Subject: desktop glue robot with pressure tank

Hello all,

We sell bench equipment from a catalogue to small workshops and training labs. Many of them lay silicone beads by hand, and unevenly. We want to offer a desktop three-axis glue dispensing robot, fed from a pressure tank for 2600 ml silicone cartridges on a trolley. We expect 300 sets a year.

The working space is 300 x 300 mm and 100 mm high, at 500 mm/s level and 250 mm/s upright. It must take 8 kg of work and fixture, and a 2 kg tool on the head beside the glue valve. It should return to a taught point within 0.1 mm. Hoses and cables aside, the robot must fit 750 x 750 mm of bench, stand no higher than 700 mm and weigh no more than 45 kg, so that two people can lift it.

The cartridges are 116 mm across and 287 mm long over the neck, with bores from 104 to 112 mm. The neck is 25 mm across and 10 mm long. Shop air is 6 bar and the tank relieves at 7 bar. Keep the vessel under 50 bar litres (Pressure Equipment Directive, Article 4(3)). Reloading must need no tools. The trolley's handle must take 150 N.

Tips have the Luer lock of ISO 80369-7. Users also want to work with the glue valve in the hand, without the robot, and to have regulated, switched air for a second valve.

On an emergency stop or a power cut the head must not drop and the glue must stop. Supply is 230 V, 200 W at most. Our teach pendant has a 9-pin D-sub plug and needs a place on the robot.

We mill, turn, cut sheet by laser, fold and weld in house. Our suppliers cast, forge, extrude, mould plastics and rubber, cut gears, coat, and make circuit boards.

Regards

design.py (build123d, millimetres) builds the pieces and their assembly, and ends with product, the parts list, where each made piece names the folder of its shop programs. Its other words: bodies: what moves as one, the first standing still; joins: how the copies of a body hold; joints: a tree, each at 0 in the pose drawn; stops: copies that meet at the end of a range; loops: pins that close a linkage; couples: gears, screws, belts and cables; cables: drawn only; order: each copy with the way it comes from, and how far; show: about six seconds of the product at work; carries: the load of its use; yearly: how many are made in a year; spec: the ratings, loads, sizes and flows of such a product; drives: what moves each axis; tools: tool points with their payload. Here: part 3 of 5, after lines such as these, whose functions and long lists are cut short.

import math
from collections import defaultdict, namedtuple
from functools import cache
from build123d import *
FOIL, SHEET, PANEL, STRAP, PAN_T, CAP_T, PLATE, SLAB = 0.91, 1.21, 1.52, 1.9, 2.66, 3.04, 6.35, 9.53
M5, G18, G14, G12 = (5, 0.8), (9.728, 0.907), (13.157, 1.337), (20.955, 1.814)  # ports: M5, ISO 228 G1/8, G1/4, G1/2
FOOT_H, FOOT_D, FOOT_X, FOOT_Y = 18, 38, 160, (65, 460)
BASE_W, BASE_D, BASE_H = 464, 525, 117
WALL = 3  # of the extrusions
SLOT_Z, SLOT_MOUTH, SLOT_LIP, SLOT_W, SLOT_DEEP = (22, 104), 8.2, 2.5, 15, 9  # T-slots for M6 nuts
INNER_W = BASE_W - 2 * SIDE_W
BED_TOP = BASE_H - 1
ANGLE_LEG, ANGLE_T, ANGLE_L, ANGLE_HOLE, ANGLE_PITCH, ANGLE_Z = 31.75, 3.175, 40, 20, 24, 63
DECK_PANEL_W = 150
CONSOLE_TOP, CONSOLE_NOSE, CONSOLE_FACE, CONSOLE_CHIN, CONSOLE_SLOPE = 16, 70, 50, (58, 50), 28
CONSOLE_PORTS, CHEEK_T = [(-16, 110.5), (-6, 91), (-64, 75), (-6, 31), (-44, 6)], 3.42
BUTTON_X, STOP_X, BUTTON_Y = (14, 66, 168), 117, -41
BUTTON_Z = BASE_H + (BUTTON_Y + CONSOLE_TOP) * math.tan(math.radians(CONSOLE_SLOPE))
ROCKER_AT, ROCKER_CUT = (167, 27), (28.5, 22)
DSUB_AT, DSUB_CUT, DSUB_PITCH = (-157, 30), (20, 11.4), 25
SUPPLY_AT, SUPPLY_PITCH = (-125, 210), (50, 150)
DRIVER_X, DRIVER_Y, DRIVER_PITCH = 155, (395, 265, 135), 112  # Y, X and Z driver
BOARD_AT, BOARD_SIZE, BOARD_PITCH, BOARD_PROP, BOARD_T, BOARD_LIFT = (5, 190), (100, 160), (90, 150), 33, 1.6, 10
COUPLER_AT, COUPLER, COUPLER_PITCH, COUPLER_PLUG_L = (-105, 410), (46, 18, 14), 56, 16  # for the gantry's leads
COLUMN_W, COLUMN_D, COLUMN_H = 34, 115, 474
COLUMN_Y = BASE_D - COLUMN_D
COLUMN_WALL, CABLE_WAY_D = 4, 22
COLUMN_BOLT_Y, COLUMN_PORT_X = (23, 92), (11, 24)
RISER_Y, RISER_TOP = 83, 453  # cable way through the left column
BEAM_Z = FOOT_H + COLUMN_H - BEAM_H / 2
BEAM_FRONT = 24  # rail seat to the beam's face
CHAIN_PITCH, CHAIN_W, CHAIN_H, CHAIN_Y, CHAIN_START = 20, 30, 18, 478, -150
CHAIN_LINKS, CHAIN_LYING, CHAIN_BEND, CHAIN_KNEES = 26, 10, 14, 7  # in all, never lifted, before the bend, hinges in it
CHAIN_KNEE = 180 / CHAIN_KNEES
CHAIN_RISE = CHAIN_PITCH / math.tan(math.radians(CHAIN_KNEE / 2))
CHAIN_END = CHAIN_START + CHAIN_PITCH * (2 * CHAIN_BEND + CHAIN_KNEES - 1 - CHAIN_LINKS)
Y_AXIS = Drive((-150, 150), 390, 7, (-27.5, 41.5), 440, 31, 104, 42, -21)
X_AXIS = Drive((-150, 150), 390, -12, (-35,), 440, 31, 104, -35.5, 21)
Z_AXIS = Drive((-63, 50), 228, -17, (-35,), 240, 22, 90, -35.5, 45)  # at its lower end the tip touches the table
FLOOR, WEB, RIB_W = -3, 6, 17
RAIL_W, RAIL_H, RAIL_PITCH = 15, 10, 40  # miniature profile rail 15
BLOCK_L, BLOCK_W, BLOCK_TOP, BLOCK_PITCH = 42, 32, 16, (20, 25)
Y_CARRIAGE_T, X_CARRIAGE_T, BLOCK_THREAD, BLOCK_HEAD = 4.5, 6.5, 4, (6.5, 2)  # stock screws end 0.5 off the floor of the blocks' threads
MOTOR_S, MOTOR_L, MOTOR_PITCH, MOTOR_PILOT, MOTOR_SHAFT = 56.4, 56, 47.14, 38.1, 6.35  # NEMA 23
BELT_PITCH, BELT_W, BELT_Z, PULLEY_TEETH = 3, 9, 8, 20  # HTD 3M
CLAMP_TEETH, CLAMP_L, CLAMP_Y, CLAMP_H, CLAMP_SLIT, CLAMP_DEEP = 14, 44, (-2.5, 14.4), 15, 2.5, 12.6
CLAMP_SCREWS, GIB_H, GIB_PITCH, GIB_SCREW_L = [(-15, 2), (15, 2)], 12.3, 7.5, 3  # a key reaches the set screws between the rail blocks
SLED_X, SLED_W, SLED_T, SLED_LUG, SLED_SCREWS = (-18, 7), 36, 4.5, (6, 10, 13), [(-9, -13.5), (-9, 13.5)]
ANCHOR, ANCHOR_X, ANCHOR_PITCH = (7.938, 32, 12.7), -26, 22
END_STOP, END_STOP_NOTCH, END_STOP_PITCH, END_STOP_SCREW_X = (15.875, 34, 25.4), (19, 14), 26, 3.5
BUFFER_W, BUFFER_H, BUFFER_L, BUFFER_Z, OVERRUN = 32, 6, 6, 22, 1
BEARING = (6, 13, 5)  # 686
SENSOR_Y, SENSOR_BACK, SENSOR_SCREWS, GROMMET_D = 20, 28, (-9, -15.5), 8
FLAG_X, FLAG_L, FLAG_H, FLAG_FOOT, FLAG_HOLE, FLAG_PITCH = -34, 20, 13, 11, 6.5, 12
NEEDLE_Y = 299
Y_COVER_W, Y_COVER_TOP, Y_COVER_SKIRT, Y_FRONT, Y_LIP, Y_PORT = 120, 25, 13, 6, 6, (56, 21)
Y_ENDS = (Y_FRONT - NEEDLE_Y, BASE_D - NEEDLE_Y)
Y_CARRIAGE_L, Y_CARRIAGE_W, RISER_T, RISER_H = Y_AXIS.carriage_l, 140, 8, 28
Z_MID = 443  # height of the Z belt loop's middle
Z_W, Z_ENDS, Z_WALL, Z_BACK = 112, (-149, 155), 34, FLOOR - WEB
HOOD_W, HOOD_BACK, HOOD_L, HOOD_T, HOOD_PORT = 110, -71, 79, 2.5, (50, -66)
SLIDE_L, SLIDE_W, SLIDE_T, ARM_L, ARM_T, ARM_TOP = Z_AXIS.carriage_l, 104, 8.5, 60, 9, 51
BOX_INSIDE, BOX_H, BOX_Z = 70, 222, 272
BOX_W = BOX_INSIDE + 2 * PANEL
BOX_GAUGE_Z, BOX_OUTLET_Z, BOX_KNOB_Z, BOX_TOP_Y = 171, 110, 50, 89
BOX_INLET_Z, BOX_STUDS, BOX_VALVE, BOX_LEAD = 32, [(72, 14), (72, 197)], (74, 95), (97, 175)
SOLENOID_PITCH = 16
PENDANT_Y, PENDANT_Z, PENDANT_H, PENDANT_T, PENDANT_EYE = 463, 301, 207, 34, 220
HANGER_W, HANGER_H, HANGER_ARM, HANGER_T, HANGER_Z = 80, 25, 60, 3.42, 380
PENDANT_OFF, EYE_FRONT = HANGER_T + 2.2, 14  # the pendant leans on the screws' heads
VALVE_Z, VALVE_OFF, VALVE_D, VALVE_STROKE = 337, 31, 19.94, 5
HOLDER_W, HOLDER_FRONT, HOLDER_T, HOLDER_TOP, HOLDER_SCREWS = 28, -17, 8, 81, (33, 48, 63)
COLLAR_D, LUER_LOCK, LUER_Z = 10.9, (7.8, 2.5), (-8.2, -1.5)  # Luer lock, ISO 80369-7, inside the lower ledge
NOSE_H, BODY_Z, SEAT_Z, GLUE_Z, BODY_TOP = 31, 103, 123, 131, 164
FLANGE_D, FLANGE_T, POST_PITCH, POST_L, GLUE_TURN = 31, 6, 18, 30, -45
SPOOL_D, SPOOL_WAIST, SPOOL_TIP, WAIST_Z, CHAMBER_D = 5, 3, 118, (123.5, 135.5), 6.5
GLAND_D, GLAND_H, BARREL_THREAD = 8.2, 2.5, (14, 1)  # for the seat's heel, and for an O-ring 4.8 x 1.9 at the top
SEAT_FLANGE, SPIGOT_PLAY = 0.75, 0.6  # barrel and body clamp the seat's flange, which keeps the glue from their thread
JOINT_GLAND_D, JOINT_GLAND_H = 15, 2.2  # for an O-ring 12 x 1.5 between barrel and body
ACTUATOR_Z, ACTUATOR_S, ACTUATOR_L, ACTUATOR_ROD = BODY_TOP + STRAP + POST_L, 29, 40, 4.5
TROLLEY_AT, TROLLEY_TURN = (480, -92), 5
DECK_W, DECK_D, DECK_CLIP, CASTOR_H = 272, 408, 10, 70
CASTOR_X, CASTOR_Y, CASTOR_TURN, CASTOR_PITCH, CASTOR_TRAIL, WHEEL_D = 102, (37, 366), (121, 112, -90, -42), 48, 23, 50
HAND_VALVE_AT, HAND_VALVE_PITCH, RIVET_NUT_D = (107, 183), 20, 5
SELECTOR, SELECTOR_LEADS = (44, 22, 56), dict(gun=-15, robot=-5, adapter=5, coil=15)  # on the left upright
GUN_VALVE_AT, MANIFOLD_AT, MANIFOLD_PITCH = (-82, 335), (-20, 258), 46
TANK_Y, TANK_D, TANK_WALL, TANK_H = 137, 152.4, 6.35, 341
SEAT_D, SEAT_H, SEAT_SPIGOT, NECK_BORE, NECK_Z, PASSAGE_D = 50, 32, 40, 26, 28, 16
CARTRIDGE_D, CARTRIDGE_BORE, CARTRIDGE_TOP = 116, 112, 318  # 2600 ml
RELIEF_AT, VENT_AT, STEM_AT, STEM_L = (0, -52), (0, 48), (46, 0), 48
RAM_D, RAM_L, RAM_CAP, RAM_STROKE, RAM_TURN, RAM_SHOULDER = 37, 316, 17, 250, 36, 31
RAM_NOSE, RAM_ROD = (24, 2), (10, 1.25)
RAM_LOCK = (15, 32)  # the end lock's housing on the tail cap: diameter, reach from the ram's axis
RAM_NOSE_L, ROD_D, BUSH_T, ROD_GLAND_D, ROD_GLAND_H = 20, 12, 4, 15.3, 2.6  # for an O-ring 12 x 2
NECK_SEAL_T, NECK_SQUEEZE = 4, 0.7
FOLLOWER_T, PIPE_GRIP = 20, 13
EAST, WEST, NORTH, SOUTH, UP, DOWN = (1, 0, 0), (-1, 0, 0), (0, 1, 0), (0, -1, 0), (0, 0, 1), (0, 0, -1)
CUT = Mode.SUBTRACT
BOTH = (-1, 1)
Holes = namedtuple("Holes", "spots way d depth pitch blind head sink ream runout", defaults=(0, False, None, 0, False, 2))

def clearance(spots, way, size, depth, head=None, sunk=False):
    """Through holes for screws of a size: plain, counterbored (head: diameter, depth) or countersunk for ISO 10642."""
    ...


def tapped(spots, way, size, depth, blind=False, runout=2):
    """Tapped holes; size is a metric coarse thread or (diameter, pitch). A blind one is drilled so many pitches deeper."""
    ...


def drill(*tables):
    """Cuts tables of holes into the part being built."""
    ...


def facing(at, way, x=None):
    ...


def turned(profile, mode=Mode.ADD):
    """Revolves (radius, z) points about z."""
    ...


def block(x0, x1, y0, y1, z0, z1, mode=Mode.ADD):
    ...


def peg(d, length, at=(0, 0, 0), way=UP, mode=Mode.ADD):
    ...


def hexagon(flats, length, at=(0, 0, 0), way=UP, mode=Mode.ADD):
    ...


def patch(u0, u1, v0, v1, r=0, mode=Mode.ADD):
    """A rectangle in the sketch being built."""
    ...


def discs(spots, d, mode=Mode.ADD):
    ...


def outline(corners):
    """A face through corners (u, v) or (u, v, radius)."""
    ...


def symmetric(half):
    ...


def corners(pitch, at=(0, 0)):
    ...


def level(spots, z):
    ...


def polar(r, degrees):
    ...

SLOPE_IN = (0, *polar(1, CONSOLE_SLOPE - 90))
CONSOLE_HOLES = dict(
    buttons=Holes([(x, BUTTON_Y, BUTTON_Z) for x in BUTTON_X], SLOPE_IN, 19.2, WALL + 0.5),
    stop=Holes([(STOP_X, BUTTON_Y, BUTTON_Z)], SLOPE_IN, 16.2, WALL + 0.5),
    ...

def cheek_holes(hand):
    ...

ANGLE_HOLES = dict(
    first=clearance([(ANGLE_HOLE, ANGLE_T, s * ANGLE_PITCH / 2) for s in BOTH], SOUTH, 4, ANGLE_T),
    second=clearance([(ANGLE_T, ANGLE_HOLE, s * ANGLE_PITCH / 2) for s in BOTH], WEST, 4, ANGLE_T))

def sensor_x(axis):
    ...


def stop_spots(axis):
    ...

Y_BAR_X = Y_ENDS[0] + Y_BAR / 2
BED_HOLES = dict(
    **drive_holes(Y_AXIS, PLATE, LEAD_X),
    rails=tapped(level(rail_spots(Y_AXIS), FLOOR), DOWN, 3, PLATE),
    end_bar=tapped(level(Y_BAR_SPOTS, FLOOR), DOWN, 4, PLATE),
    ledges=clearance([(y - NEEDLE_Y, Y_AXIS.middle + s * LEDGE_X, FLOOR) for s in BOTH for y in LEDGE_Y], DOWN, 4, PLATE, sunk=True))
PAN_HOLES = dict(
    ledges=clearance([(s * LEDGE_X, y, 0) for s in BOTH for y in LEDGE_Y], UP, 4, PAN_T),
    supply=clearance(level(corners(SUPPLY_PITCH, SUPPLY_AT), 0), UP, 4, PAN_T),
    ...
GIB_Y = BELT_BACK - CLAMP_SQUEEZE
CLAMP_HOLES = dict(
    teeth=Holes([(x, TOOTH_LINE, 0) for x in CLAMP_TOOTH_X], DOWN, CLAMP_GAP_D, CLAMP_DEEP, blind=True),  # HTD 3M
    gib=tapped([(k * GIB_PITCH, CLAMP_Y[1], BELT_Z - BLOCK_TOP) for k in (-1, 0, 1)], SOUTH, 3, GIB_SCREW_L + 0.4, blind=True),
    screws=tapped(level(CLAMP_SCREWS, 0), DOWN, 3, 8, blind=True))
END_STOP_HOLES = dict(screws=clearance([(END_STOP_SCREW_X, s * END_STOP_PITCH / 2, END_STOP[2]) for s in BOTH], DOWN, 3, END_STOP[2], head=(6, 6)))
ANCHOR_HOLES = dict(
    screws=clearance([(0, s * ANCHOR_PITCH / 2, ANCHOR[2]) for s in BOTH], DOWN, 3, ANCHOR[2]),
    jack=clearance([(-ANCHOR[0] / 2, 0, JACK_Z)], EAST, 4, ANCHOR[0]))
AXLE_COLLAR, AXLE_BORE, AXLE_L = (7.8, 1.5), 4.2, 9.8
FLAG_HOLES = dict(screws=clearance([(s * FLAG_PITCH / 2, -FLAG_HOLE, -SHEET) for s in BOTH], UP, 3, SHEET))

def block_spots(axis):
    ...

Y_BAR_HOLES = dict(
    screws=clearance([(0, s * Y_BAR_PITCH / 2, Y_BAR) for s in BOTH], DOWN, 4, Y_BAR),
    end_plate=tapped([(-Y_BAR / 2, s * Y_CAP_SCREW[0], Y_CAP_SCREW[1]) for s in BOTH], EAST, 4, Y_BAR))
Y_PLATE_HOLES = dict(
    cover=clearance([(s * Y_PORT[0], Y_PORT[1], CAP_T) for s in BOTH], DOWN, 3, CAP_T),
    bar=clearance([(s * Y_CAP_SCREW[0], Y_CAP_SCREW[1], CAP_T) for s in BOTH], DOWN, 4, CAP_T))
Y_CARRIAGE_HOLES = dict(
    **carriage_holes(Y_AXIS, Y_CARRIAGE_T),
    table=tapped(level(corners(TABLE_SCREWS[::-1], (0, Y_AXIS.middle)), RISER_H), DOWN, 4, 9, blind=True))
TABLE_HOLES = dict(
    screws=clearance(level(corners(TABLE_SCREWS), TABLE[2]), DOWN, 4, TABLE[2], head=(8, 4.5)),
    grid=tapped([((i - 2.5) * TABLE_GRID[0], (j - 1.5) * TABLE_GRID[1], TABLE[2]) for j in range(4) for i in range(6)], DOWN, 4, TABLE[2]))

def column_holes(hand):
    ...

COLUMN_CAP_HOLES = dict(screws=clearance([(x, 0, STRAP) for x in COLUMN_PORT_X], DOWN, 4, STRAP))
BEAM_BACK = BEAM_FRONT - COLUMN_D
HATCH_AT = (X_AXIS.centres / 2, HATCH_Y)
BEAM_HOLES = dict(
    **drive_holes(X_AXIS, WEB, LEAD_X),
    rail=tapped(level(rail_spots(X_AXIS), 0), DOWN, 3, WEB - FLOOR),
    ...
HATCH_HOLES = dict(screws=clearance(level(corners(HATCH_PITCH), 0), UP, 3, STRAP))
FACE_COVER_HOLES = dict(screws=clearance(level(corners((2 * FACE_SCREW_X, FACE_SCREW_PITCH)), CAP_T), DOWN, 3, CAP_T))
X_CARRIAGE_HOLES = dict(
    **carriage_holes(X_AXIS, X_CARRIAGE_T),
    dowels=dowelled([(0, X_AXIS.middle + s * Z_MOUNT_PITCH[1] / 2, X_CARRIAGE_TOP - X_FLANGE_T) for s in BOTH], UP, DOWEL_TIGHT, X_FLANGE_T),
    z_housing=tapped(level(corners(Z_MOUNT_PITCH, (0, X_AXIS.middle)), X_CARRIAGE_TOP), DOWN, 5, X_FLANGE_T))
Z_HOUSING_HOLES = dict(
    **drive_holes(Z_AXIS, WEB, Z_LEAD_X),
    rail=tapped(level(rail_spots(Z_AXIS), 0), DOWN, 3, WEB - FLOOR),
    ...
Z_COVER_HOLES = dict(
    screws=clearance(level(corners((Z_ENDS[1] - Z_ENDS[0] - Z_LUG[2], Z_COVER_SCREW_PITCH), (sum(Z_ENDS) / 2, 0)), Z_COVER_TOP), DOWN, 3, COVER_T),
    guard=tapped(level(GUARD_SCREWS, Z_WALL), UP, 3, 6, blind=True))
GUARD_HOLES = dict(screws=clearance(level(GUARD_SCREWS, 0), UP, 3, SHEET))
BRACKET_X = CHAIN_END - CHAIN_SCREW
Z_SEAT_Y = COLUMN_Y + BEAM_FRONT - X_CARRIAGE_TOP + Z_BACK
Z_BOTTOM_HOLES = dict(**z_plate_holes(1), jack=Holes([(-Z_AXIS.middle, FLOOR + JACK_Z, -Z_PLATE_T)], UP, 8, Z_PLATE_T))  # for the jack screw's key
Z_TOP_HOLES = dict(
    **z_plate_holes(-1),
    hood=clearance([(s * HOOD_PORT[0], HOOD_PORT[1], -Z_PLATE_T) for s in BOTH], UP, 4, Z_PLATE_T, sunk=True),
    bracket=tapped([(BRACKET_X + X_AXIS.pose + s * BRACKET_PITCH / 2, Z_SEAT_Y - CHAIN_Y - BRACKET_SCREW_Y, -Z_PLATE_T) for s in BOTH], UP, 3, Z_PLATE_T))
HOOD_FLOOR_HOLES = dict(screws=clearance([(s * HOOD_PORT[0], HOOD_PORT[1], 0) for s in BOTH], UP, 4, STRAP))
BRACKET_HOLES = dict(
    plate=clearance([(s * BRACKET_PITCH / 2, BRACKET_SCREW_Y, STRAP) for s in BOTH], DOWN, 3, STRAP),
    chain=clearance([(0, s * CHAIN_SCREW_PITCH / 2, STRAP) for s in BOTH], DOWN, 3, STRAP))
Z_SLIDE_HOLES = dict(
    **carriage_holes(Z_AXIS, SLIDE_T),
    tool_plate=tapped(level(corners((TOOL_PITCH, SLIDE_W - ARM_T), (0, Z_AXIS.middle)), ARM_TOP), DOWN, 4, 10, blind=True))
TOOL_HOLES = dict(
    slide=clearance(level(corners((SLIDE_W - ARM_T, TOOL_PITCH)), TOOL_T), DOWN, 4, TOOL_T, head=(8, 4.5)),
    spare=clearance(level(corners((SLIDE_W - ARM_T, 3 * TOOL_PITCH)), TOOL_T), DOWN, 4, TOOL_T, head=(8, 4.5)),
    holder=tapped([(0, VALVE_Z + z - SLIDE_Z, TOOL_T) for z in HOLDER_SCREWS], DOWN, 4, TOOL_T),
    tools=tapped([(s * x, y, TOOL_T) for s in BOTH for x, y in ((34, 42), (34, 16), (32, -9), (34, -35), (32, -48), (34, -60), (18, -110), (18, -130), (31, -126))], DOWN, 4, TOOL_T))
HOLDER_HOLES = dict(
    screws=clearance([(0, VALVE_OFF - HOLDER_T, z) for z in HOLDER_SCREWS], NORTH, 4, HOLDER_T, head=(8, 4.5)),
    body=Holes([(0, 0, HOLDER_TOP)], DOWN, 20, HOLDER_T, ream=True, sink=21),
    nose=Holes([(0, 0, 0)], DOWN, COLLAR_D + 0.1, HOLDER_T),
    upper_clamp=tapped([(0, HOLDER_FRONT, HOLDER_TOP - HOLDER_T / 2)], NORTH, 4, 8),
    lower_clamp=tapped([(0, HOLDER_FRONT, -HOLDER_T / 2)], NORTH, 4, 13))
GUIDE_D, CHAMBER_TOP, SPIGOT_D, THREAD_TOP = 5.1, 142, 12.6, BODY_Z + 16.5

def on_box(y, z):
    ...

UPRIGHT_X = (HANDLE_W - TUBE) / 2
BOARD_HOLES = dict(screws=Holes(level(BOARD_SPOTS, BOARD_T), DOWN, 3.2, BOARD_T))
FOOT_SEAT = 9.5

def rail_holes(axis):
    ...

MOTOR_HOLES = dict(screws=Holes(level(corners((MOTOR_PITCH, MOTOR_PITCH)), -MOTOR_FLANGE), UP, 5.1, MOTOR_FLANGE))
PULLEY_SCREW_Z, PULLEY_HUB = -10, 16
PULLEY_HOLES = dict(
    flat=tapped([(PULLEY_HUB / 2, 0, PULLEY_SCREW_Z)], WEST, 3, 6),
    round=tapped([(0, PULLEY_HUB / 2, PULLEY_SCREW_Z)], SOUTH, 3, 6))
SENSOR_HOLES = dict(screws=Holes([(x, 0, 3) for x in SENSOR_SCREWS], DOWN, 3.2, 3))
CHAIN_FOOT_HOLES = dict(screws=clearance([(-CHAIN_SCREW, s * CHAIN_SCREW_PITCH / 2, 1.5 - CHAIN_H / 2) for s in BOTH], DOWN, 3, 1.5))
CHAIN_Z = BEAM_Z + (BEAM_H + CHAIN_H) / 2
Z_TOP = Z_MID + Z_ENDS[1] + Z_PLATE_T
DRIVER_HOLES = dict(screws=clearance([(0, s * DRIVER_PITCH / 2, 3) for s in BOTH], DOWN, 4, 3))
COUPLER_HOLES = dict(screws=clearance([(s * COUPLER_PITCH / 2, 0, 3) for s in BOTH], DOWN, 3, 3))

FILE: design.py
SELECTOR_HOLES = dict(screws=Holes([(HAND_VALVE_AT[0] - UPRIGHT_X, -SELECTOR[1] / 2, s * HAND_VALVE_PITCH / 2) for s in BOTH], NORTH, 3.3, SELECTOR[1]))
SELECTOR_GLAND = 8


def make_selector_box():
    top = SELECTOR[2] / 2
    with BuildPart() as part:
        Box(*SELECTOR)
        fillet(part.edges().filter_by(Axis.Y), 2)
        for x in SELECTOR_LEADS.values():
            peg(8, SELECTOR_GLAND, (x, 0, -top), DOWN)
        hexagon(8, 2, (10, 0, top))
        peg(6, 8, (10, 0, top))
        peg(3, 12, (10, 0, top + 6), (0.25, 0, 1))  # toggle
        drill(SELECTOR_HOLES)
    return part.part


def make_adapter():
    with BuildPart() as part:
        block(-26, 26, -55, 55, 0, 32)
        fillet(part.edges(), 3)
        block(-20, 20, -40, 40, 31.7, 32, CUT)
    return part.part


def make_mains_plug():
    with BuildPart() as part:
        extrude(outline(symmetric([(12, 0, 2), (12, -18, 4), (5, -32, 2)])), amount=17)
        for s in BOTH:
            block(s * 5.6, s * 7.1, 0, 16, 5.3, 11.7)
    return part.part


TRIGGER_Z, TIE_Z = (84, 147), (116, 143)


def make_trigger_switch():
    with BuildPart() as part:
        block(VALVE_D / 2, VALVE_D / 2 + 16, -3, 11, *TRIGGER_Z)
    return part.part


def make_trigger_key():
    with BuildPart() as part:
        block(VALVE_D / 2 + 7, VALVE_D / 2 + 16, -8, -3, 99, 113)
        fillet(part.edges().filter_by(Axis.Y), 1.5)
    return part.part


def make_cable_tie():
    """Round the valve body and the trigger switch."""
    r = VALVE_D / 2
    with BuildPart() as part:
        with BuildSketch():
            for grow, mode in ((1, Mode.ADD), (0, CUT)):
                Circle(r + grow, mode=mode)
                add(outline([(0, r + grow), (r, 11 + grow), (r + 16 + grow, 11 + grow), (r + 16 + grow, -3 - grow), polar(r + grow, -70)]), mode=mode)
            patch(r + 16.5, r + 21, 4, 9)
        extrude(amount=1.25, both=True)
    return part.part


# ================================================================ bought air and glue parts
SMALL_TUBE, LARGE_TUBE = 4, 6  # polyurethane air tube, by its outside diameter


def make_elbow(thread, rise, reach, tube):
    """Push-in elbow: the thread points down, the tube leaves along x."""
    d = thread[0]
    body = tube + 6
    with BuildPart() as part:
        peg(d, min(d - 1, 7), way=DOWN)
        hexagon(d + 2, 3.5)
        peg(body - 1, rise + body / 2 - 1)
        peg(body, reach + 3, (-5, 0, rise), EAST)
        peg(body - 2, 2, (reach - 2, 0, rise), EAST)
        peg(2.5, rise + 8, (0, 0, -7), mode=CUT)
        peg(3, reach, (0, 0, rise), EAST, CUT)
    return part.part


def make_straight_fitting(bore=4):
    with BuildPart() as part:
        peg(G18[0], 7, way=DOWN)
        hexagon(12, 6)
        peg(10.5, 12)
        peg(4, 17, (0, 0, -5), mode=CUT)
        peg(bore, 2, (0, 0, -7), mode=CUT)
    return part.part


def make_silencer():
    with BuildPart() as part:
        peg(G18[0], 6, way=DOWN)
        hexagon(12, 3)
        turned([(0, 3), (5, 3), (4, 6), (0, 6)])
    return part.part


def make_bulkhead(out):
    with BuildPart() as part:
        hexagon(15, 3)
        turned([(2, -14), (5, -14), (5, -9), (6, -9), (6, 0), (6.5, 0), (6.5, out - 4), (5, out - 4), (5, out - 1.5), (6.5, out - 1.5), (6.5, out), (2, out)])
        peg(4, 3, mode=CUT)
    return part.part


REGULATOR_S, REGULATOR_SEAT = 40, 28
REGULATOR_HOLES = dict(
    outlet=tapped([(REGULATOR_S / 2, 0, 0)], WEST, G14, 9),
    gauge=tapped([(-REGULATOR_S / 2, 0, 0)], EAST, G18, 9),
    inlet=tapped([(0, -REGULATOR_S / 2, 0)], NORTH, G18, 9))


def make_regulator_body():
    with BuildPart() as part:
        block(-REGULATOR_S / 2, REGULATOR_S / 2, -REGULATOR_S / 2, REGULATOR_S / 2, -14, 14)
        chamfer(part.edges().filter_by(Axis.Z), 5)
        peg(26, 5, (0, 0, -14), DOWN)
        peg(4, REGULATOR_S, (-REGULATOR_S / 2, 0, 0), EAST, CUT)
        peg(3, REGULATOR_S / 2, way=SOUTH, mode=CUT)
        drill(REGULATOR_HOLES)
    return part.part


def make_regulator_bonnet():
    with BuildPart() as part:
        with BuildSketch(Plane.XY.offset(14)):
            RectangleRounded(REGULATOR_S, REGULATOR_S, 5)
        extrude(amount=8)
        for x, y in corners((31, 31)):
            peg(5.5, 2, (x, y, 22))
        turned([(0, 22), (18, 22), (18, REGULATOR_SEAT), (15, REGULATOR_SEAT), (15, 39), (13.8, 39), (13, 68), (11, 70), (8, 70), (8, 69.4), (0, 69.4)])
        for a in range(0, 360, 30):
            peg(3, 24, (*polar(14.2, a), 46), mode=CUT)
    return part.part


def make_tank_gauge_stem():
    with BuildPart() as part:
        peg(G18[0], 8, way=DOWN)
        hexagon(14, 9)
    return part.part


def make_tank_gauge():
    with BuildPart() as part:
        turned([(0, 9), (18, 9), (19.5, 10.5), (19.5, 24), (20, 24), (20, 32), (18, 32), (18, 29), (0, 29)])
    return part.part


def make_panel_gauge():
    with BuildPart() as part:
        turned([(0, -34), (5, -34), (5, -22), (20.5, -22), (20.5, 0), (23, 0), (23, 2), (21, 5), (18, 5), (18, 1), (0, 1)])
    return part.part


@cache
def make_gauge_dial():
    with BuildPart() as part:
        peg(36, 1)
        with BuildSketch(Plane.XY.offset(1)):
            with PolarLocations(15, 11, -45, 270, endpoint=True):
                Rectangle(3.5, 0.7)
        extrude(amount=-0.4, mode=CUT)
        with BuildSketch(Plane.XY.offset(1)):
            Circle(2.2)
            add(outline([polar(14, 220), polar(6, 28), polar(6, 52)]))
        extrude(amount=1)
    return part.part


SOLENOID_T, SOLENOID_PORT_Y = 18, 20
SOLENOID_HOLES = dict(screws=Holes([(s * SOLENOID_PITCH / 2, 0, SOLENOID_T) for s in BOTH], DOWN, 3.3, SOLENOID_T))
SOLENOID_PORTS = dict(P=(0, -SOLENOID_PORT_Y, 22), A=(-9.5, SOLENOID_PORT_Y, 22), B=(9.5, SOLENOID_PORT_Y, 22), coil=(56, 0, 26))


def make_solenoid_valve():
    with BuildPart() as part:
        block(-35, 42, -13.5, 13.5, 0, SOLENOID_T)
        block(42, 68, -12, 12, 0.5, SOLENOID_T)
        block(47, 65, -9, 9, SOLENOID_T, 26)
        peg(10, 8, (68, 0, 9), EAST)
        for name in "PAB":  # swivel elbows
            x, y, z = SOLENOID_PORTS[name]
            peg(9, abs(y), (x, 0, 9), (0, y, 0))
            peg(10, z - 3, (x, y, 3))
        for x in (-16, 16):  # silencers
            peg(10, 20, (x, 0, 9), SOUTH)
        drill(SOLENOID_HOLES)
    return part.part


MANIFOLD_HOLES = dict(screws=Holes([(0, s * MANIFOLD_PITCH / 2, SOLENOID_T) for s in BOTH], DOWN, 3.3, SOLENOID_T))


def make_manifold():
    with BuildPart() as part:
        block(-9, 9, -28, 28, 0, SOLENOID_T)
        for y in (-13, 0, 13):
            peg(11, 28, (0, y, 0))
        peg(11, 10, (0, 28, 9), NORTH)
        drill(MANIFOLD_HOLES)
    return part.part


HAND_VALVE = (35, 22, 48)
HAND_VALVE_HOLES = dict(
    screws=Holes([(UPRIGHT_X - HAND_VALVE_AT[0], -HAND_VALVE[1] / 2, s * HAND_VALVE_PITCH / 2) for s in BOTH], NORTH, 3.3, HAND_VALVE[1]),
    outlets=tapped([(-HAND_VALVE[0] / 2, 0, s * 10) for s in BOTH], EAST, G18, 8),
    spare=Holes([(-8, -HAND_VALVE[1] / 2, 0)], NORTH, 4.3, HAND_VALVE[1]),
    supply=tapped([(HAND_VALVE[0] / 2, 0, 0)], WEST, G18, 8),
    exhausts=tapped([(HAND_VALVE[0] / 2, 0, s * 17.5) for s in BOTH], WEST, G18, 7))


def make_hand_valve_body():
    with BuildPart() as part:
        Box(*HAND_VALVE)
        drill(HAND_VALVE_HOLES)
    return part.part


def make_hand_valve_caps():
    w, t, h = (size / 2 for size in HAND_VALVE)
    with BuildPart() as part:
        block(-w, w, -t, t, -h - 6, -h)
        block(-w, w, -t, t, h, h + 7)
        turned([(0, h + 7), (8, h + 7), (8, h + 17), (6.5, h + 18), (7.5, h + 30), (11, h + 32), (11, h + 35), (0, h + 36)])
    return part.part


ACTUATOR_HOLES = dict(
    screws=clearance(level(corners((POST_PITCH, POST_PITCH)), ACTUATOR_L), DOWN, 3, ACTUATOR_L, head=(6.2, 5)),
    ports=tapped([(ACTUATOR_S / 2, 0, z) for z in (10, 31)], WEST, M5, 5))


def make_valve_cylinder():
    with BuildPart() as part:
        with BuildSketch():
            RectangleRounded(ACTUATOR_S, ACTUATOR_S, 3)
            discs([polar(ACTUATOR_S / 2 - 1, a) for a in (90, 180, 270)], 4, CUT)  # sensor grooves
        extrude(amount=ACTUATOR_L)
        peg(8.06, 12, mode=CUT)
        peg(16, 10 + VALVE_STROKE, (0, 0, 12), mode=CUT)
        drill(ACTUATOR_HOLES)
    return part.part


def make_valve_piston():
    with BuildPart() as part:
        peg(8, 25, (0, 0, -ACTUATOR_ROD))
        peg(15.94, 10, (0, 0, 12 + VALVE_STROKE))
        peg(4, 9, (0, 0, -ACTUATOR_ROD), mode=CUT)
    return part.part


GLUE_ELBOW_R, BARB_FOOT, BARB_TOP = 25, 12, 30


def make_glue_elbow():
    """x runs outward from the valve's axis."""
    with BuildPart() as part:
        block(GLUE_ELBOW_R - 7, GLUE_ELBOW_R + 7, -7, 7, -7, 11)
        chamfer(part.edges(), 2)
        peg(G18[0], GLUE_ELBOW_R - 5, (5, 0, 0), EAST)
        peg(9.5, BARB_TOP, (GLUE_ELBOW_R, 0, 0))
        peg(6, GLUE_ELBOW_R, way=EAST, mode=CUT)
        peg(7, BARB_TOP + 4, (GLUE_ELBOW_R, 0, -4), mode=CUT)
    return part.part


HOSE_D = 15


def make_hose_clip():
    with BuildPart() as part:
        peg(HOSE_D + 1.4, 8)
        peg(6, 20, (HOSE_D / 2 + 3.2, -7, 4), NORTH)
        peg(HOSE_D, 8, mode=CUT)
    return part.part


def make_seat_seal():
    """z = 0 is the underside of its flange; the cup opens upward, so that the glue presses the lip onto the spool."""
    r, heel, flange = SPOOL_D / 2, GLAND_D / 2, SPIGOT_D / 2
    with BuildPart() as part:
        turned([(r + 0.25, -GLAND_H), (heel, -GLAND_H), (heel, 0), (flange, 0), (flange, SEAT_FLANGE), (heel - 0.6, SEAT_FLANGE), (heel - 0.6, -1.5), (r + 0.55, -1.5),
                (r + 0.35, 0), (r + 0.05, 0), (r - 0.1, -0.5), (r + 0.05, -1.5), (r + 0.05, 0.5 - GLAND_H)])
    return part.part


LUER_END, LUER_ROOT, COLLAR_END = -10.5, -1, -8.4


def luer(z):
    """Radius of the 6% Luer taper, ISO 80369-7."""
    return 2 + 0.03 * (z - LUER_END)


def make_needle_adapter():
    collar, lock = COLLAR_D / 2, LUER_LOCK[0] / 2
    with BuildPart() as part:
        turned([(0, LUER_END), (luer(LUER_END), LUER_END), (luer(LUER_ROOT), LUER_ROOT), (lock, LUER_ROOT), (lock, COLLAR_END), (collar - 0.4, COLLAR_END), (collar, COLLAR_END + 0.4),
                (collar, 0), (6.8, 0), (6.8, 1.5), (5, 1.5), (5, NOSE_H), (G18[0] / 2, NOSE_H), (G18[0] / 2, NOSE_H + 7), (0, NOSE_H + 7)])
        hexagon(12, 18, (0, 0, 1.5))
        hexagon(12, 7, (0, 0, NOSE_H), DOWN)
        peg(2.5, NOSE_H + 7 - LUER_END, (0, 0, LUER_END), mode=CUT)
    return part.part


TIP_Z = -55


def make_tip():
    """Its hub screws into the adapter's lock collar, which draws it onto the taper."""
    (low, top), lock = LUER_Z, LUER_LOCK[0] / 2
    with BuildPart() as part:
        turned([(0.4, TIP_Z), (0.8, TIP_Z), (3.3, -24), (3.3, low), (lock, low), (lock, top), (luer(top) - 0.02, top), (luer(LUER_END) - 0.02, LUER_END), (luer(LUER_END) - 0.02, -24)])
    return part.part


def make_ram_barrel():
    with BuildPart() as part:
        peg(RAM_D - 0.6, RAM_L - 2 * RAM_CAP, (0, 0, RAM_CAP))
        peg(32, RAM_L, mode=CUT)
    return part.part


RAM_HOLES = dict(ports=tapped([(RAM_D / 2, 0, z) for z in (RAM_CAP / 2, RAM_L - RAM_CAP / 2)], WEST, G18, 8))


def make_ram_caps():
    with BuildPart() as part:
        peg(RAM_D, RAM_CAP)
        peg(RAM_NOSE[0], RAM_NOSE_L, way=DOWN)
        peg(ROD_D + 0.06, 40, (0, 0, -RAM_NOSE_L), mode=CUT)
        peg(RAM_D, RAM_CAP, (0, 0, RAM_L), DOWN)
        peg(*RAM_LOCK, (0, 0, RAM_L - RAM_CAP / 2), WEST)  # its pin holds the raised piston without air
        with BuildSketch(Plane.XZ):
            patch(-11, 11, RAM_L - 5, RAM_L + 26, 2)
            discs([(0, RAM_L + 14)], 10, CUT)
        extrude(amount=8, both=True)
        drill(RAM_HOLES)
    return part.part


def make_ram_rod():
    with BuildPart() as part:
        peg(ROD_D, RAM_L, (0, 0, -RAM_SHOULDER))
        peg(RAM_ROD[0], FOLLOWER_T, (0, 0, -RAM_SHOULDER), DOWN)
        peg(31.9, RAM_L - 2 * RAM_CAP - RAM_STROKE, (0, 0, RAM_L - RAM_CAP), DOWN)
    return part.part


def make_regulator_stem():
    with BuildPart() as part:
        peg(G14[0], STEM_L + 18, (0, 0, -10))
        for flats, z0, z1 in ((15, 0, 6), (17, 20, 34), (14, 39, STEM_L)):
            hexagon(flats, z1 - z0, (0, 0, z0))
        peg(6, STEM_L + 18, (0, 0, -10), mode=CUT)
    return part.part


def make_relief_valve():
    with BuildPart() as part:
        peg(G14[0], 9, way=DOWN)
        hexagon(14, 11)
    return part.part


def make_relief_cap():
    with BuildPart() as part:
        turned([(0, 11), (8, 11), (8, 19), (7, 20), (7, 28), (2, 29), (2, 33), (0, 33)])
        with Locations(Location((0, -2, 26), (55, 0, 0))):
            Torus(8.5, 0.6)  # pull ring
    return part.part


def make_vent_valve():
    with BuildPart() as part:
        peg(G14[0], 9, way=DOWN)
        hexagon(15, 7)
        peg(15, 28)
        hexagon(14, 8, (0, 0, 28))
        turned([(0, 36), (5.5, 36), (4, 50), (0, 50)])  # sintered silencer
        peg(7, 11, (0, 0, 16), NORTH)
        with Locations((0, 13, 16)):
            Box(4, 4, 4)  # the stem's square
        peg(6.5, 1.2, (0, 15, 16), NORTH)
    return part.part


def make_vent_lever():
    with BuildPart() as part:
        with BuildSketch(Plane.XZ.offset(-11)):
            patch(-30, 5, 11.5, 20.5, 4)
            with Locations((0, 16)):
                Rectangle(4, 4, mode=CUT)
        extrude(amount=-4)
    return part.part

def make_cartridge():
    floor, mouth = SEAT_H + SLAB, NECK_Z + NECK_SEAL_T - NECK_SQUEEZE
    with BuildPart() as part:
        turned([(9, mouth), (12.5, mouth), (12.5, floor), (CARTRIDGE_D / 2 - 4, floor), (CARTRIDGE_D / 2, floor + 4), (CARTRIDGE_D / 2, CARTRIDGE_TOP),
                (CARTRIDGE_BORE / 2, CARTRIDGE_TOP), (CARTRIDGE_BORE / 2, floor + 5), (CARTRIDGE_BORE / 2 - 3, floor + 2), (9, floor + 2)])
    return part.part


def make_pipe_elbow():
    """Sockets along -x and +z."""
    with BuildPart() as part:
        Sphere(13.5)
        for way in (WEST, UP):
            peg(26, 26, way=way)
            peg(29, 6, tuple(20 * c for c in way), way)
        Sphere(8.5, mode=CUT)
        for way in (WEST, UP):
            peg(15, 26, way=way, mode=CUT)
            peg(G12[0], 13, tuple(13 * c for c in way), way, CUT)
    return part.part


def make_hose_tail():
    with BuildPart() as part:
        hexagon(26, 22)
        peg(17, 45)  # crimped ferrule
        peg(G12[0], 13, mode=CUT)
        peg(8, 45, mode=CUT)
    return part.part


def make_air_plug():
    with BuildPart() as part:
        hexagon(14, 10)
        turned([(0, 10), (6, 10), (6, 17), (4.5, 18), (4.5, 21), (6, 22), (5.5, 30), (0, 30)])
        peg(4, 30, mode=CUT)
    return part.part


CASTOR_HOLES = dict(screws=Holes(level(corners((CASTOR_PITCH, CASTOR_PITCH)), -2), UP, 6.2, 2))
AXLE_AT = (CASTOR_TRAIL, 0, WHEEL_D / 2 - CASTOR_H)


@cache
def make_castor_plate():
    with BuildPart() as part:
        with BuildSketch():
            RectangleRounded(60, 60, 6)
        extrude(amount=-2)
        turned([(0, -2), (18, -2), (18, -7), (5, -7), (5, -12.1), (8, -12.1), (8, -14), (0, -14)])
        drill(CASTOR_HOLES)
    return part.part


def make_castor_fork(brake):
    x, _, z = AXLE_AT
    with BuildPart() as part:
        extrude(Plane.XZ * outline([(-16, -9), (24, -9), (x + 8, z - 7, 6), (x - 8, z - 7, 6), (-16, -20, 8)]), amount=16.5, both=True)
        block(-30, 50, -14, 14, -CASTOR_H, -12, CUT)
        peg(38, 4.95, (0, 0, -12))
        peg(10.1, 6, (0, 0, -12), mode=CUT)
        peg(6, 36, (x, -18, z), NORTH)
        for s in BOTH:
            hexagon(10, 4, (x, s * 16.5, z), (0, s, 0))
        if brake:
            extrude(Plane.XZ * outline([(20, -11), (24, -11), (28, -14.5), (42, -14.5), (58, -22), (66, -22), (66, -24), (57, -24), (41, -16.7), (20, -16.7)]), amount=13, both=True)
            extrude(Plane.XZ * outline([(49, -19), (51, -19), (53, -38), (60, -40), (60, -42), (51, -40)]), amount=10, both=True)
    return part.part


@cache
def make_castor_wheel():
    with BuildPart() as part:
        Cylinder(WHEEL_D / 2, 23)
        fillet(part.edges().filter_by(GeomType.CIRCLE), 6)
        for s in BOTH:
            peg(32, 2, (0, 0, s * 11.5), (0, 0, -s), CUT)
        Cylinder(7, 27.6)
        Cylinder(3.05, 28, mode=CUT)
    return part.part


# ================================================================ assembly, in the order in which it goes together
# Screws, studs and plain nuts go in with medium thread locker, all but the earth points and the clamp screws; pipe threads with sealant.
PLACES, BODIES = defaultdict(list), defaultdict(list, frame=[])
JOINS, JOINTS, COUPLES, DRIVES, FASTENERS = [], [], [], [], {}
CAP, BUTTON, SUNK, GRUB, HEX = ("Cap screw", "ISO4762"), ("Button screw", "ISO7380"), ("Countersunk screw", "ISO10642"), ("Set screw", "ISO4026"), ("Hexagon bolt", "ISO4017")
HERE = Location()


def point(frame, at=(0, 0, 0)):
    return [round(c, 3) for c in (frame * Pos(*at)).position]


def heading(frame, way):
    return [round(c, 5) + 0 for c in (frame * Pos(*way)).position - frame.position]


def copies(name, piece):
    return [place * piece for place in PLACES[name]]


def join(how, host, *others):
    JOINS.extend([other, host, how] for other in others)


class Stage:
    """A sub-assembly. It records where each copy stands in its frame, what it moves with, and which way it comes in."""

    def __init__(self, frame=HERE, body="frame", steps=None):
        self.frame, self.body, self.steps = frame, body, [] if steps is None else steps

    def at(self, place=HERE, body=None):
        return Stage(self.frame * place, body or self.body, self.steps)

    def aside(self, place=HERE, body=None):
        return Stage(self.frame * place, body or self.body)

    def copy(self, name, place=HERE, body=None):
        PLACES[name].append(self.frame * place)
        BODIES[body or self.body].append(f"{name}-{len(PLACES[name])}")
        return BODIES[body or self.body][-1]

    def step(self, names, way=UP, travel=40, path=None, **words):
        if path:
            words["path"] = [heading(self.frame, move) for move in path]
        elif self.steps and not words:
            words = {"from": heading(self.frame, way), "travel": travel}
        self.steps.append({"put": names, **words})
        return names

    def put(self, name, *places, body=None, **how):
        return self.step([self.copy(name, place, body) for place in places or [HERE]], **how)

    def unit(self, *parts, **how):
        """The parts of one bought unit: names, or (name, place, body)."""
        return self.step([self.copy(*([part] if isinstance(part, str) else part)) for part in parts], **how)

    def take(self, name, group, **how):
        self.steps.append({"group": name, "steps": group.steps})
        self.step(["@" + name], **how)

    def screws(self, kind, size, length, holes, lift=0, travel=None, path=None):
        """Screws in a table's holes, their heads lifted by what lies between."""
        name, out = f"{kind[0]} M{size}x{length}", -Vector(holes.way)
        FASTENERS[name] = {"bought": f"{kind[1]} M{size}x{length}", "finish": "stainless steel"}
        lift -= holes.head[1] if holes.head else 0
        return self.put(name, *[facing(Vector(spot) + out * lift, out) for spot in holes.spots], way=out, travel=travel or length + 25, path=path)

    def joint(self, name, kind, at=(0, 0, 0), axis=UP, moves=None, **more):
        JOINTS.append({"name": name, "type": kind, "on": self.body, "moves": moves or name, "at": point(self.frame, at), "axis": heading(self.frame, axis), **more})


def rails_and_motor(stage, name, axis, host, lead):
    """What stands still in a belt axis, with its two pulleys. lead: the sensor lead's hole in the host."""
    end, wall = axis.centres / 2, lead.depth
    for y in axis.rails:
        rail = stage.at(Pos(0, y))
        rail.put(f"Rail {axis.rail_l}")
        rail.screws(CAP, 3, 14, rail_holes(axis)["screws"])

    motor, kind = stage.aside(Pos(end, 0, FLOOR - wall)), "Brake motor" if axis is Z_AXIS else "Motor"
    stator, rotor = motor.unit(kind + " stator", (kind + " rotor", HERE, name + " rotor"))
    hub = motor.at(Pos(0, 0, BELT_Z - FLOOR + wall), name + " rotor")
    pulley, = hub.put("Motor pulley")
    for holes, shaft in zip(PULLEY_HOLES.values(), (MOTOR_SHAFT / 2 - 0.5, MOTOR_SHAFT / 2)):
        hub.screws(GRUB, 3, 4, holes, lift=shaft + 4 - PULLEY_HUB / 2)
    stage.take(name + " motor", motor, way=DOWN, travel=120)
    stage.at(Pos(end, 0, FLOOR - wall)).screws(CAP, 4, 10, MOTOR_HOLES["screws"], travel=110)

    sled = stage.at(Pos(-end, 0, FLOOR))
    sled.put("Tension sled")
    sled.screws(BUTTON, 4, 10, clearance(level(SLED_SCREWS, SLED_T), DOWN, 4, SLED_T))
    anchor = sled.at(Pos(ANCHOR_X, 0))
    anchor.put("Tension anchor")
    anchor.screws(CAP, 3, 18, ANCHOR_HOLES["screws"])

    seat = Pos(-end, 0, FLOOR + SLED_T + AXLE_COLLAR[1])
    wheel = stage.aside(seat)
    idler, = wheel.put("Idler", body=name + " idler")
    for row in (Pos(0, 0, BEARING[2]), HERE):
        outer, _ = wheel.unit(("Bearing outer ring", row, name + " idler"), ("Bearing inner ring", row), way=DOWN)
        join("press", idler, outer)  # an N7 seat with retaining compound
    wheel.put("Idler axle", way=DOWN)
    stage.take(name + " idler", wheel)
    stage.at(seat).screws(BUTTON, 4, 16, clearance([(0, 0, 2 * BEARING[2])], DOWN, 4, AXLE_L))

    sensor = stage.at(Pos(sensor_x(axis), SENSOR_Y, FLOOR))
    sensor.put("Home sensor")
    sensor.screws(BUTTON, 3, 8, SENSOR_HOLES["screws"])
    join("press", f"{host}-1", *stage.put("Grommet", Pos(lead.spots[0])))
    stage.joint(name + " rotor", "hinge", (end, 0, BELT_Z))
    stage.joint(name + " idler", "hinge", (-end, 0, BELT_Z))
    DRIVES.append({"joint": name, "by": [stator, rotor], "rated": 65, "peak": 125, "speed": 250 if axis is Z_AXIS else 500, "brake": axis is Z_AXIS})  # 0.62 N m at speed, 1.2 at rest
    return pulley, idler


def belt_and_carriage(stage, name, axis, wheels, carriage, body):
    """What travels in a belt axis; its joint counts toward the motor."""
    moving = stage.at(Pos(axis.pose, 0), body)
    moving.put(f"Rail block {axis.rail_l}", *[Pos(x, y) for x, y in block_spots(axis)], way=EAST, travel=axis.rail_l)
    for (x, y), turn, end in zip(stop_spots(axis), (0, 180), ("idler", "motor")):
        stop = stage.aside(Pos(x, y, FLOOR) * Rot(0, 0, turn))
        join("glue", *stop.put("End stop"), *stop.put("Buffer", facing((END_STOP[0] / 2, 0, BUFFER_Z), EAST, NORTH), way=EAST))
        stage.take(f"{name} stop at the {end}", stop)
        Stage(stop.frame, stage.body, stage.steps).screws(CAP, 3, 25, END_STOP_HOLES["screws"])
    clamp, = moving.put("Belt clamp", Pos(0, 0, BLOCK_TOP))
    belt, = stage.put(f"Belt {2 * axis.centres + BELT_PITCH * PULLEY_TEETH}", Pos(0, 0, BELT_Z), in_place="wound")  # laid over the flanges with the sled slack
    sled = stage.at(Pos(-axis.centres / 2, 0, FLOOR))
    sled.at(Pos(ANCHOR_X, 0)).screws(CAP, 4, 16, ANCHOR_HOLES["jack"], travel=20)
    moving.put("Belt gib", facing((0, GIB_Y, BLOCK_TOP - CLAMP_DEEP + GIB_H / 2), NORTH, EAST))
    moving.at(Pos(0, 0, BLOCK_TOP)).screws(GRUB, 3, GIB_SCREW_L, CLAMP_HOLES["gib"], lift=GIB_Y + SHEET + GIB_SCREW_L - CLAMP_Y[1], path=[(0, 5, 0), (0, 0, 45)])
    plate = moving.aside()
    host, = plate.put(carriage[0])
    flag = plate.at(Pos(FLAG_X, SENSOR_Y, BLOCK_TOP))
    flag.put("Home flag", way=DOWN)
    flag.screws(BUTTON, 3, 6, FLAG_HOLES["screws"])
    if axis is X_AXIS:
        join("press", host, *plate.put("Dowel 4x12", *[Pos(spot) for spot in carriage[1]["dowels"].spots]))
    moving.take(name + " carriage", plate, travel=60)
    blocks, holder = carriage[1]["blocks"], carriage[1]["clamp"]
    moving.screws(BUTTON, 3, round(blocks.depth - BLOCK_HEAD[1] + BLOCK_THREAD - 0.5), blocks)
    moving.screws(SUNK, 3, round(holder.depth + 5.5), holder)
    stage.joint(name, "slide", (axis.pose, axis.rails[0], RAIL_H), EAST, body, range=[end - axis.pose for end in axis.travel])
    COUPLES.append({"follows": name + " rotor", "drive": name, "ratio": -360 / (BELT_PITCH * PULLEY_TEETH), "between": [wheels[0], clamp], "belt": belt})
    COUPLES.append({"follows": name + " idler", "drive": name + " rotor", "between": [wheels[1], wheels[0]], "belt": belt})


BASE = Pos(0, 0, FOOT_H)
REAR = BASE * facing((0, BASE_D + PANEL, 0), SOUTH, EAST)
Y_FRAME = facing((Y_AXIS.middle, NEEDLE_Y, FOOT_H + BED_TOP - FLOOR), UP, NORTH)
X_FRAME = facing((0, COLUMN_Y + BEAM_FRONT, BEAM_Z + X_AXIS.middle), SOUTH, WEST)
Z_FRAME = facing((Z_AXIS.middle - X_AXIS.pose, Z_SEAT_Y, Z_MID), SOUTH, UP)
VALVE = Pos(-X_AXIS.pose, NEEDLE_Y, VALVE_Z)
AIR_BOX = facing((-BASE_W / 2 - COLUMN_W, COLUMN_Y + COLUMN_D / 2, BOX_Z + BOX_H / 2), WEST, SOUTH)
HANGER = facing((BASE_W / 2 + COLUMN_W, PENDANT_Y, HANGER_Z), EAST, NORTH)
PENDANT = HANGER * Pos(0, PENDANT_Z - HANGER_Z, PENDANT_OFF)
DECK = Pos(*TROLLEY_AT, CASTOR_H + SLAB) * Rot(0, 0, TROLLEY_TURN)
TANK = DECK * Pos(0, TANK_Y)
robot = Stage()


def stack(stage, *parts):
    """Piles the (name, turn) of an earth point; gives the pile's height."""
    high = 0
    for name, turn in parts:
        stage.put(name, Pos(0, 0, high) * Rot(0, 0, turn))
        high += {"Nut M4": 3.2, "Earth tag": 0.8, "Toothed washer": 0.5}[name]
    return high


def build_base():
    base, bed = robot.at(BASE), robot.at(Y_FRAME)
    bed.put("Bed plate")
    for name, hand in (("Right side", 1), ("Left side", -1)):
        base.put(name, Pos(hand * BASE_W / 2, BASE_D / 2) * Rot(0, 0, hand * 90), way=(hand, 0, 0))
    bed.screws(SUNK, 4, 12, BED_HOLES["ledges"])
    base.put("Slot nut", *[facing((s * (BASE_W / 2 - SLOT_LIP), COLUMN_Y + y, z), (s, 0, 0), NORTH) for s in BOTH for y in COLUMN_BOLT_Y for z in SLOT_Z], way=NORTH, travel=120)
    join("press", "Left side-1", *base.put("Cable sleeve", facing((-INNER_W / 2, COLUMN_Y + RISER_Y, ANGLE_Z), EAST), way=EAST))

    bed.put("Y channel")
    wheels = rails_and_motor(bed, "Y", Y_AXIS, "Bed plate", BED_HOLES["sensor_lead"])
    belt_and_carriage(bed, "Y", Y_AXIS, wheels, ("Y carriage", Y_CARRIAGE_HOLES), "table")
    join("glue", "Bed plate-1", *base.put("Deck panel", *[Pos(s * (Y_COVER_W + DECK_PANEL_W + 2) / 2, BASE_D / 2, BED_TOP) for s in BOTH], way=SOUTH, travel=BASE_D + 10))  # slid in on adhesive from the front

    console = base.aside()
    console.put("Console")
    out = -Vector(SLOPE_IN)
    keys, stop = [facing((x, BUTTON_Y, BUTTON_Z), out, EAST) for x in BUTTON_X], facing((STOP_X, BUTTON_Y, BUTTON_Z), out, EAST)
    inside, way_out = Pos(0, 0, -WALL - 3), [out * -33, (BASE_W / 2 + 20, 0, 0)]
    console.put("Push button", *keys, way=out)
    console.put("Button nut", *[key * inside for key in keys], path=way_out)
    console.put("Stop collar", stop, way=out)
    console.put("Stop button", stop * Pos(0, 0, 1), way=out)
    console.put("Stop nut", stop * inside, path=way_out)
    frame, _ = console.at(facing((ROCKER_AT[0], -CONSOLE_FACE, ROCKER_AT[1]), SOUTH, EAST)).unit("Mains switch", "Mains rocker")
    join("snap", "Console-1", frame)
    socket = facing((DSUB_AT[0], -CONSOLE_FACE, DSUB_AT[1]), SOUTH, EAST)
    console.put("Pendant socket", socket, way=SOUTH)
    high = stack(console.at(facing(CONSOLE_HOLES["earth"].spots[0], NORTH, EAST)), ("Toothed washer", 0), ("Earth tag", 0))
    console.screws(BUTTON, 4, 6, CONSOLE_HOLES["earth"], lift=high)
    right, left = (Pos(s * INNER_W / 2, 0, ANGLE_Z) * Rot(0, 0, turn) for s, turn in ((1, 90), (-1, 0)))
    for place, leg in ((right, "second"), (left, "first")):
        console.put("Corner angle", place, way=NORTH)
        console.at(place).screws(BUTTON, 4, 8, ANGLE_HOLES[leg])
    for name, hand in (("Right cheek", 1), ("Left cheek", -1)):
        end = console.at(facing((hand * (BASE_W + CHEEK_T) / 2 - CHEEK_T / 2, 0, 0), EAST, NORTH))
        end.put(name, way=(0, 0, hand))
        end.screws(SUNK, 4, 12, cheek_holes(hand)["screws"])
    base.take("console", console, way=SOUTH, travel=60)
    for place, leg in ((right, "first"), (left, "second")):
        base.at(place).screws(BUTTON, 4, 8, ANGLE_HOLES[leg])
    base.put("Pendant plug", socket * Pos(0, 0, 6), way=SOUTH)

    bar = bed.at(Pos(Y_BAR_X, Y_AXIS.middle))
    bar.put("Y end bar")
    bar.screws(CAP, 4, 22, Y_BAR_HOLES["screws"])
    bed.put("Y cover", Pos(0, Y_AXIS.middle))
    plate = bed.at(facing((Y_ENDS[0], Y_AXIS.middle, 0), WEST, SOUTH))
    plate.put("Y end plate", way=NORTH)
    plate.screws(BUTTON, 3, 10, Y_PLATE_HOLES["cover"])
    plate.screws(BUTTON, 4, 10, Y_PLATE_HOLES["bar"])
    table = bed.at(Pos(Y_AXIS.pose, Y_AXIS.middle, RISER_H) * Rot(0, 0, -90), "table")
    table.put("Table")
    table.screws(CAP, 4, 12, TABLE_HOLES["screws"])

    pan = base.aside()
    pan.put("Bottom pan")
    feet = [(x, y) for x, y, _ in PAN_HOLES["feet"].spots]
    pan.put("Foot", *[Pos(at) for at in feet], way=DOWN)
    pan.screws(CAP, 5, 20, clearance(level(feet, -FOOT_SEAT), UP, 5, FOOT_SEAT))
    pan.put("Lock nut M5", *[Pos(at) for at in PAN_HOLES["feet"].spots])
    pan.put("Power supply", Pos(*SUPPLY_AT, PAN_T))
    pan.screws(BUTTON, 4, 6, PAN_HOLES["supply"])
    pan.put("Stepper driver", *[Pos(DRIVER_X, y, PAN_T) for y in DRIVER_Y])
    pan.screws(BUTTON, 4, 10, PAN_HOLES["drivers"])
    pan.put("Nut M4", *[Pos(x, y, PAN_T + DRIVER_HOLES["screws"].depth) for x, y, _ in PAN_HOLES["drivers"].spots])
    pan.at(Pos(*COUPLER_AT, PAN_T)).unit("Gantry socket", "Gantry plug")
    pan.screws(BUTTON, 3, 10, PAN_HOLES["coupler"])
    pan.put("Nut M3", *[Pos(x, y, PAN_T + COUPLER_HOLES["screws"].depth) for x, y, _ in PAN_HOLES["coupler"].spots])
    pan.put("Board standoff", *[Pos(x, y, PAN_T) for x, y, _ in PAN_HOLES["board"].spots])
    pan.screws(BUTTON, 3, 6, PAN_HOLES["board"])
    board = pan.at(Pos(*BOARD_AT, PAN_T + BOARD_LIFT))
    board.put("Motion board")
    board.screws(BUTTON, 3, 6, BOARD_HOLES["screws"])
    base.take("pan", pan, way=DOWN, travel=60)
    base.screws(BUTTON, 4, 8, PAN_HOLES["ledges"])


def build_gantry():
    beam = robot.aside(X_FRAME)
    beam.put("Beam")
    wheels = rails_and_motor(beam, "X", X_AXIS, "Beam", BEAM_HOLES["sensor_lead"])
    belt_and_carriage(beam, "X", X_AXIS, wheels, ("X carriage", X_CARRIAGE_HOLES), "head")
    hatch = beam.at(Pos(*HATCH_AT, BEAM_BACK - STRAP))
    hatch.put("Motor hatch", way=DOWN)
    hatch.screws(BUTTON, 3, 6, HATCH_HOLES["screws"])

    for hand in BOTH:
        post = robot.at(BASE * Pos(hand * BASE_W / 2, COLUMN_Y))
        name, holes, out = "Right column" if hand > 0 else "Left column", column_holes(hand), (hand, 0, 0)
        pinned = post.aside()
        host, = pinned.put(name)
        join("press", host, *pinned.put("Dowel 4x8", *[facing((hand * COLUMN_WALL, y, z), (-hand, 0, 0)) for _, y, z in holes["dowels"].spots], way=(-hand, 0, 0)))
        if hand < 0:
            join("press", host, *pinned.put("Large grommet", facing((-COLUMN_WALL, RISER_Y, RISER_TOP), WEST), path=[(-12, 0, 0), (0, 0, 50)]))
        post.take(name.lower(), pinned, way=out)
        post.screws(CAP, 6, 12, holes["base"], travel=55)
        if hand < 0:
            robot.take("beam", beam, way=EAST)
        post.screws(CAP, 5, 16, holes["beam"], travel=55)
        plugs = post.put("Hole plug 12", *[facing(spot, out) for spot in holes["base_access"].spots], way=out)
        if hand > 0:
            plugs = plugs + post.put("Hole plug 10", *[facing(spot, out) for spot in holes["beam_access"].spots[1:] + holes["jack_access"].spots], way=out)
        join("snap", host, *plugs)
        cap = post.at(facing((0, COLUMN_D / 2, COLUMN_H), UP, out))
        cap.put("Column cap")
        cap.screws(BUTTON, 4, 10, COLUMN_CAP_HOLES["screws"])
    cover = robot.at(facing((0, COLUMN_Y, BEAM_Z), SOUTH, EAST))
    cover.put("Face cover")
    cover.screws(BUTTON, 3, 8, FACE_COVER_HOLES["screws"])


def build_z_unit():
    unit = robot.at(Z_FRAME, "head")
    housing = unit.aside()
    housing.put("Z housing")
    wheels = rails_and_motor(housing, "Z", Z_AXIS, "Z housing", Z_HOUSING_HOLES["sensor_lead"])
    unit.take("Z housing", housing, travel=120)
    unit.screws(BUTTON, 5, 12, Z_HOUSING_HOLES["carriage"], travel=55)
    belt_and_carriage(unit, "Z", Z_AXIS, wheels, ("Z slide", Z_SLIDE_HOLES), "slide")

    for name, end, hand, holes in (("Z bottom plate", Z_ENDS[0], 1, Z_BOTTOM_HOLES), ("Z top plate", Z_ENDS[1], -1, Z_TOP_HOLES)):
        plate = unit.at(facing((end, Z_AXIS.middle, 0), (hand, 0, 0), (0, hand, 0)))
        plate.put(name, way=DOWN, travel=30)
        plate.screws(SUNK, 4, 16, holes["housing"])
    hood = unit.aside(Pos(Z_ENDS[1], Z_AXIS.middle))
    hood.put("Motor hood")
    floor = hood.at(facing((-HOOD_L - STRAP, 0, 0), EAST, NORTH))
    floor.put("Hood floor", way=DOWN)
    floor.screws(BUTTON, 4, 10, HOOD_FLOOR_HOLES["screws"])
    unit.take("motor hood", hood, way=DOWN, travel=80)
    plate.screws(SUNK, 4, 16, Z_TOP_HOLES["hood"])
    cover = unit.aside(Pos(0, Z_AXIS.middle))
    cover.put("Z cover")
    guard = cover.at(Pos(0, 0, Z_WALL - SHEET))
    guard.put("Z guard", way=DOWN)
    guard.screws(BUTTON, 3, 6, GUARD_HOLES["screws"])
    unit.take("Z cover", cover)
    unit.at(Pos(0, Z_AXIS.middle)).screws(BUTTON, 3, 8, Z_COVER_HOLES["screws"])
    tool = unit.at(Pos(Z_AXIS.pose, Z_AXIS.middle, ARM_TOP) * Rot(0, 0, -90), "slide")
    tool.put("Tool plate")
    tool.screws(CAP, 4, 12, TOOL_HOLES["slide"])


def chain_angles(travel):
    """The angle of each hinge when the head has moved so far toward the X motor."""
    shift = -travel / (2 * CHAIN_PITCH)
    return [CHAIN_KNEE * max(0, min(1, k + 1 - CHAIN_BEND - shift, CHAIN_BEND + CHAIN_KNEES + shift - k)) for k in range(CHAIN_LINKS)]


def chain_body(k):
    return f"chain {k}" if k >= CHAIN_LYING else "frame"


CHAIN_HEAD = Pos(CHAIN_END, CHAIN_Y, CHAIN_Z + CHAIN_RISE) * Rot(0, 0, 180)


def build_chain():
    # The chain is bought with its links snapped together and is laid in whole; those that never leave the beam count as frame
    pin = robot.at(Pos(CHAIN_START, CHAIN_Y, CHAIN_Z))
    pin.put("Chain foot")
    pin.screws(BUTTON, 3, 6, CHAIN_FOOT_HOLES["screws"])
    for k, angle in enumerate(chain_angles(0)):
        if k >= CHAIN_LYING:
            pin.joint(chain_body(k), "hinge", axis=SOUTH, range=[-angle, CHAIN_KNEE + 6 - angle], limp=True)
        link = pin.at(Rot(0, -angle, 0), chain_body(k))
        link.put("Chain link", in_place="opened")
        pin = link.at(Pos(CHAIN_PITCH, 0))
    robot.put("Chain head", CHAIN_HEAD, body="head", in_place="opened")
    bracket = robot.at(Pos(BRACKET_X, CHAIN_Y, Z_TOP), "head")
    bracket.put("Tow bracket")
    for holes in BRACKET_HOLES.values():
        bracket.screws(BUTTON, 3, 8, holes)


ELBOW_RISE, ELBOW_REACH, SHORT_RISE, SMALL_ELBOW = 18, 18, 8, (16, 16)
GLUE_INLET = Rot(0, 0, GLUE_TURN) * Pos(0, 0, GLUE_Z)


def elbows(stage, name, holes, *toward):
    return stage.put(name, *[facing(spot, -Vector(holes.way), way) for spot, way in zip(holes.spots, toward)], way=-Vector(holes.way))


def build_valve():
    holder = robot.at(VALVE, "slide")
    holder.put("Valve holder", way=SOUTH)
    holder.screws(CAP, 4, 10, HOLDER_HOLES["screws"], travel=60)
    gun = holder.aside()
    gun.put("Valve barrel")
    gun.put("Seat seal", Pos(0, 0, SEAT_Z))
    gun.put("Barrel seal", Pos(0, 0, BODY_Z + JOINT_GLAND_H / 2))
    gun.put("Valve body")
    inlet = gun.at(GLUE_INLET)
    elbow, = inlet.put("Glue elbow", way=EAST)
    hose_end, = inlet.put("Hose end", Pos(GLUE_ELBOW_R, 0, BARB_FOOT))
    join("press", elbow, hose_end)
    join("clamp", hose_end, *inlet.put("Hose clip", Pos(GLUE_ELBOW_R, 0, BARB_FOOT + 6) * Rot(0, 0, -20)))
    gun.put("Spool seal", Pos(0, 0, BODY_TOP - GLAND_H / 2))
    gun.put("Seal plate", Pos(0, 0, BODY_TOP))
    gun.put("Valve post", *[Pos(x, y, BODY_TOP + STRAP) for x, y in corners((POST_PITCH, POST_PITCH))])
    gun.put("Valve spool", body="spool", travel=90)
    actuator = gun.at(Pos(0, 0, ACTUATOR_Z))
    cylinder, piston = actuator.unit("Valve cylinder", ("Valve piston", HERE, "spool"))
    actuator.screws(CAP, 3, 40, ACTUATOR_HOLES["screws"])
    elbows(actuator, "Elbow M5", ACTUATOR_HOLES["ports"], (0, *polar(1, 35)), UP)
    gun.put("Needle adapter", way=DOWN)
    holder.take("valve", gun, travel=110)
    for name, length, gripped in (("upper_clamp", 20, VALVE_D), ("lower_clamp", 25, COLLAR_D)):
        holder.screws(CAP, 4, length, HOLDER_HOLES[name], lift=HOLDER_FRONT + gripped / 2 + length)
    holder.put("Dispensing tip", way=DOWN, travel=20)
    switch, _ = holder.unit("Trigger switch", "Trigger key", way=EAST)
    for z in TIE_Z:
        tie, = holder.put("Cable tie", Pos(0, 0, z), in_place="tied")
        join("tie", tie, switch, "Valve body-1")
    holder.joint("valve", "slide", (0, 0, ACTUATOR_Z), DOWN, "spool", range=[0, VALVE_STROKE])
    DRIVES.append({"joint": "valve", "by": [cylinder, piston], "rated": 75, "peak": 100, "speed": 100})  # pull and push of a 16 mm bore at 5 bar


BOX_REGULATOR = facing((COLUMN_D / 2 - PANEL - REGULATOR_SEAT, BOX_KNOB_Z - BOX_H / 2, BOX_W / 2), EAST, NORTH)
BOX_SOLENOID = Pos(*on_box(*BOX_VALVE), PANEL) * Rot(0, 0, 90)


def bulkhead(stage, name, at, out):
    wall = stage.at(facing(at, out))
    wall.put(name)
    wall.put("Panel nut M12", Pos(0, 0, -PANEL - 3), way=DOWN, travel=20)
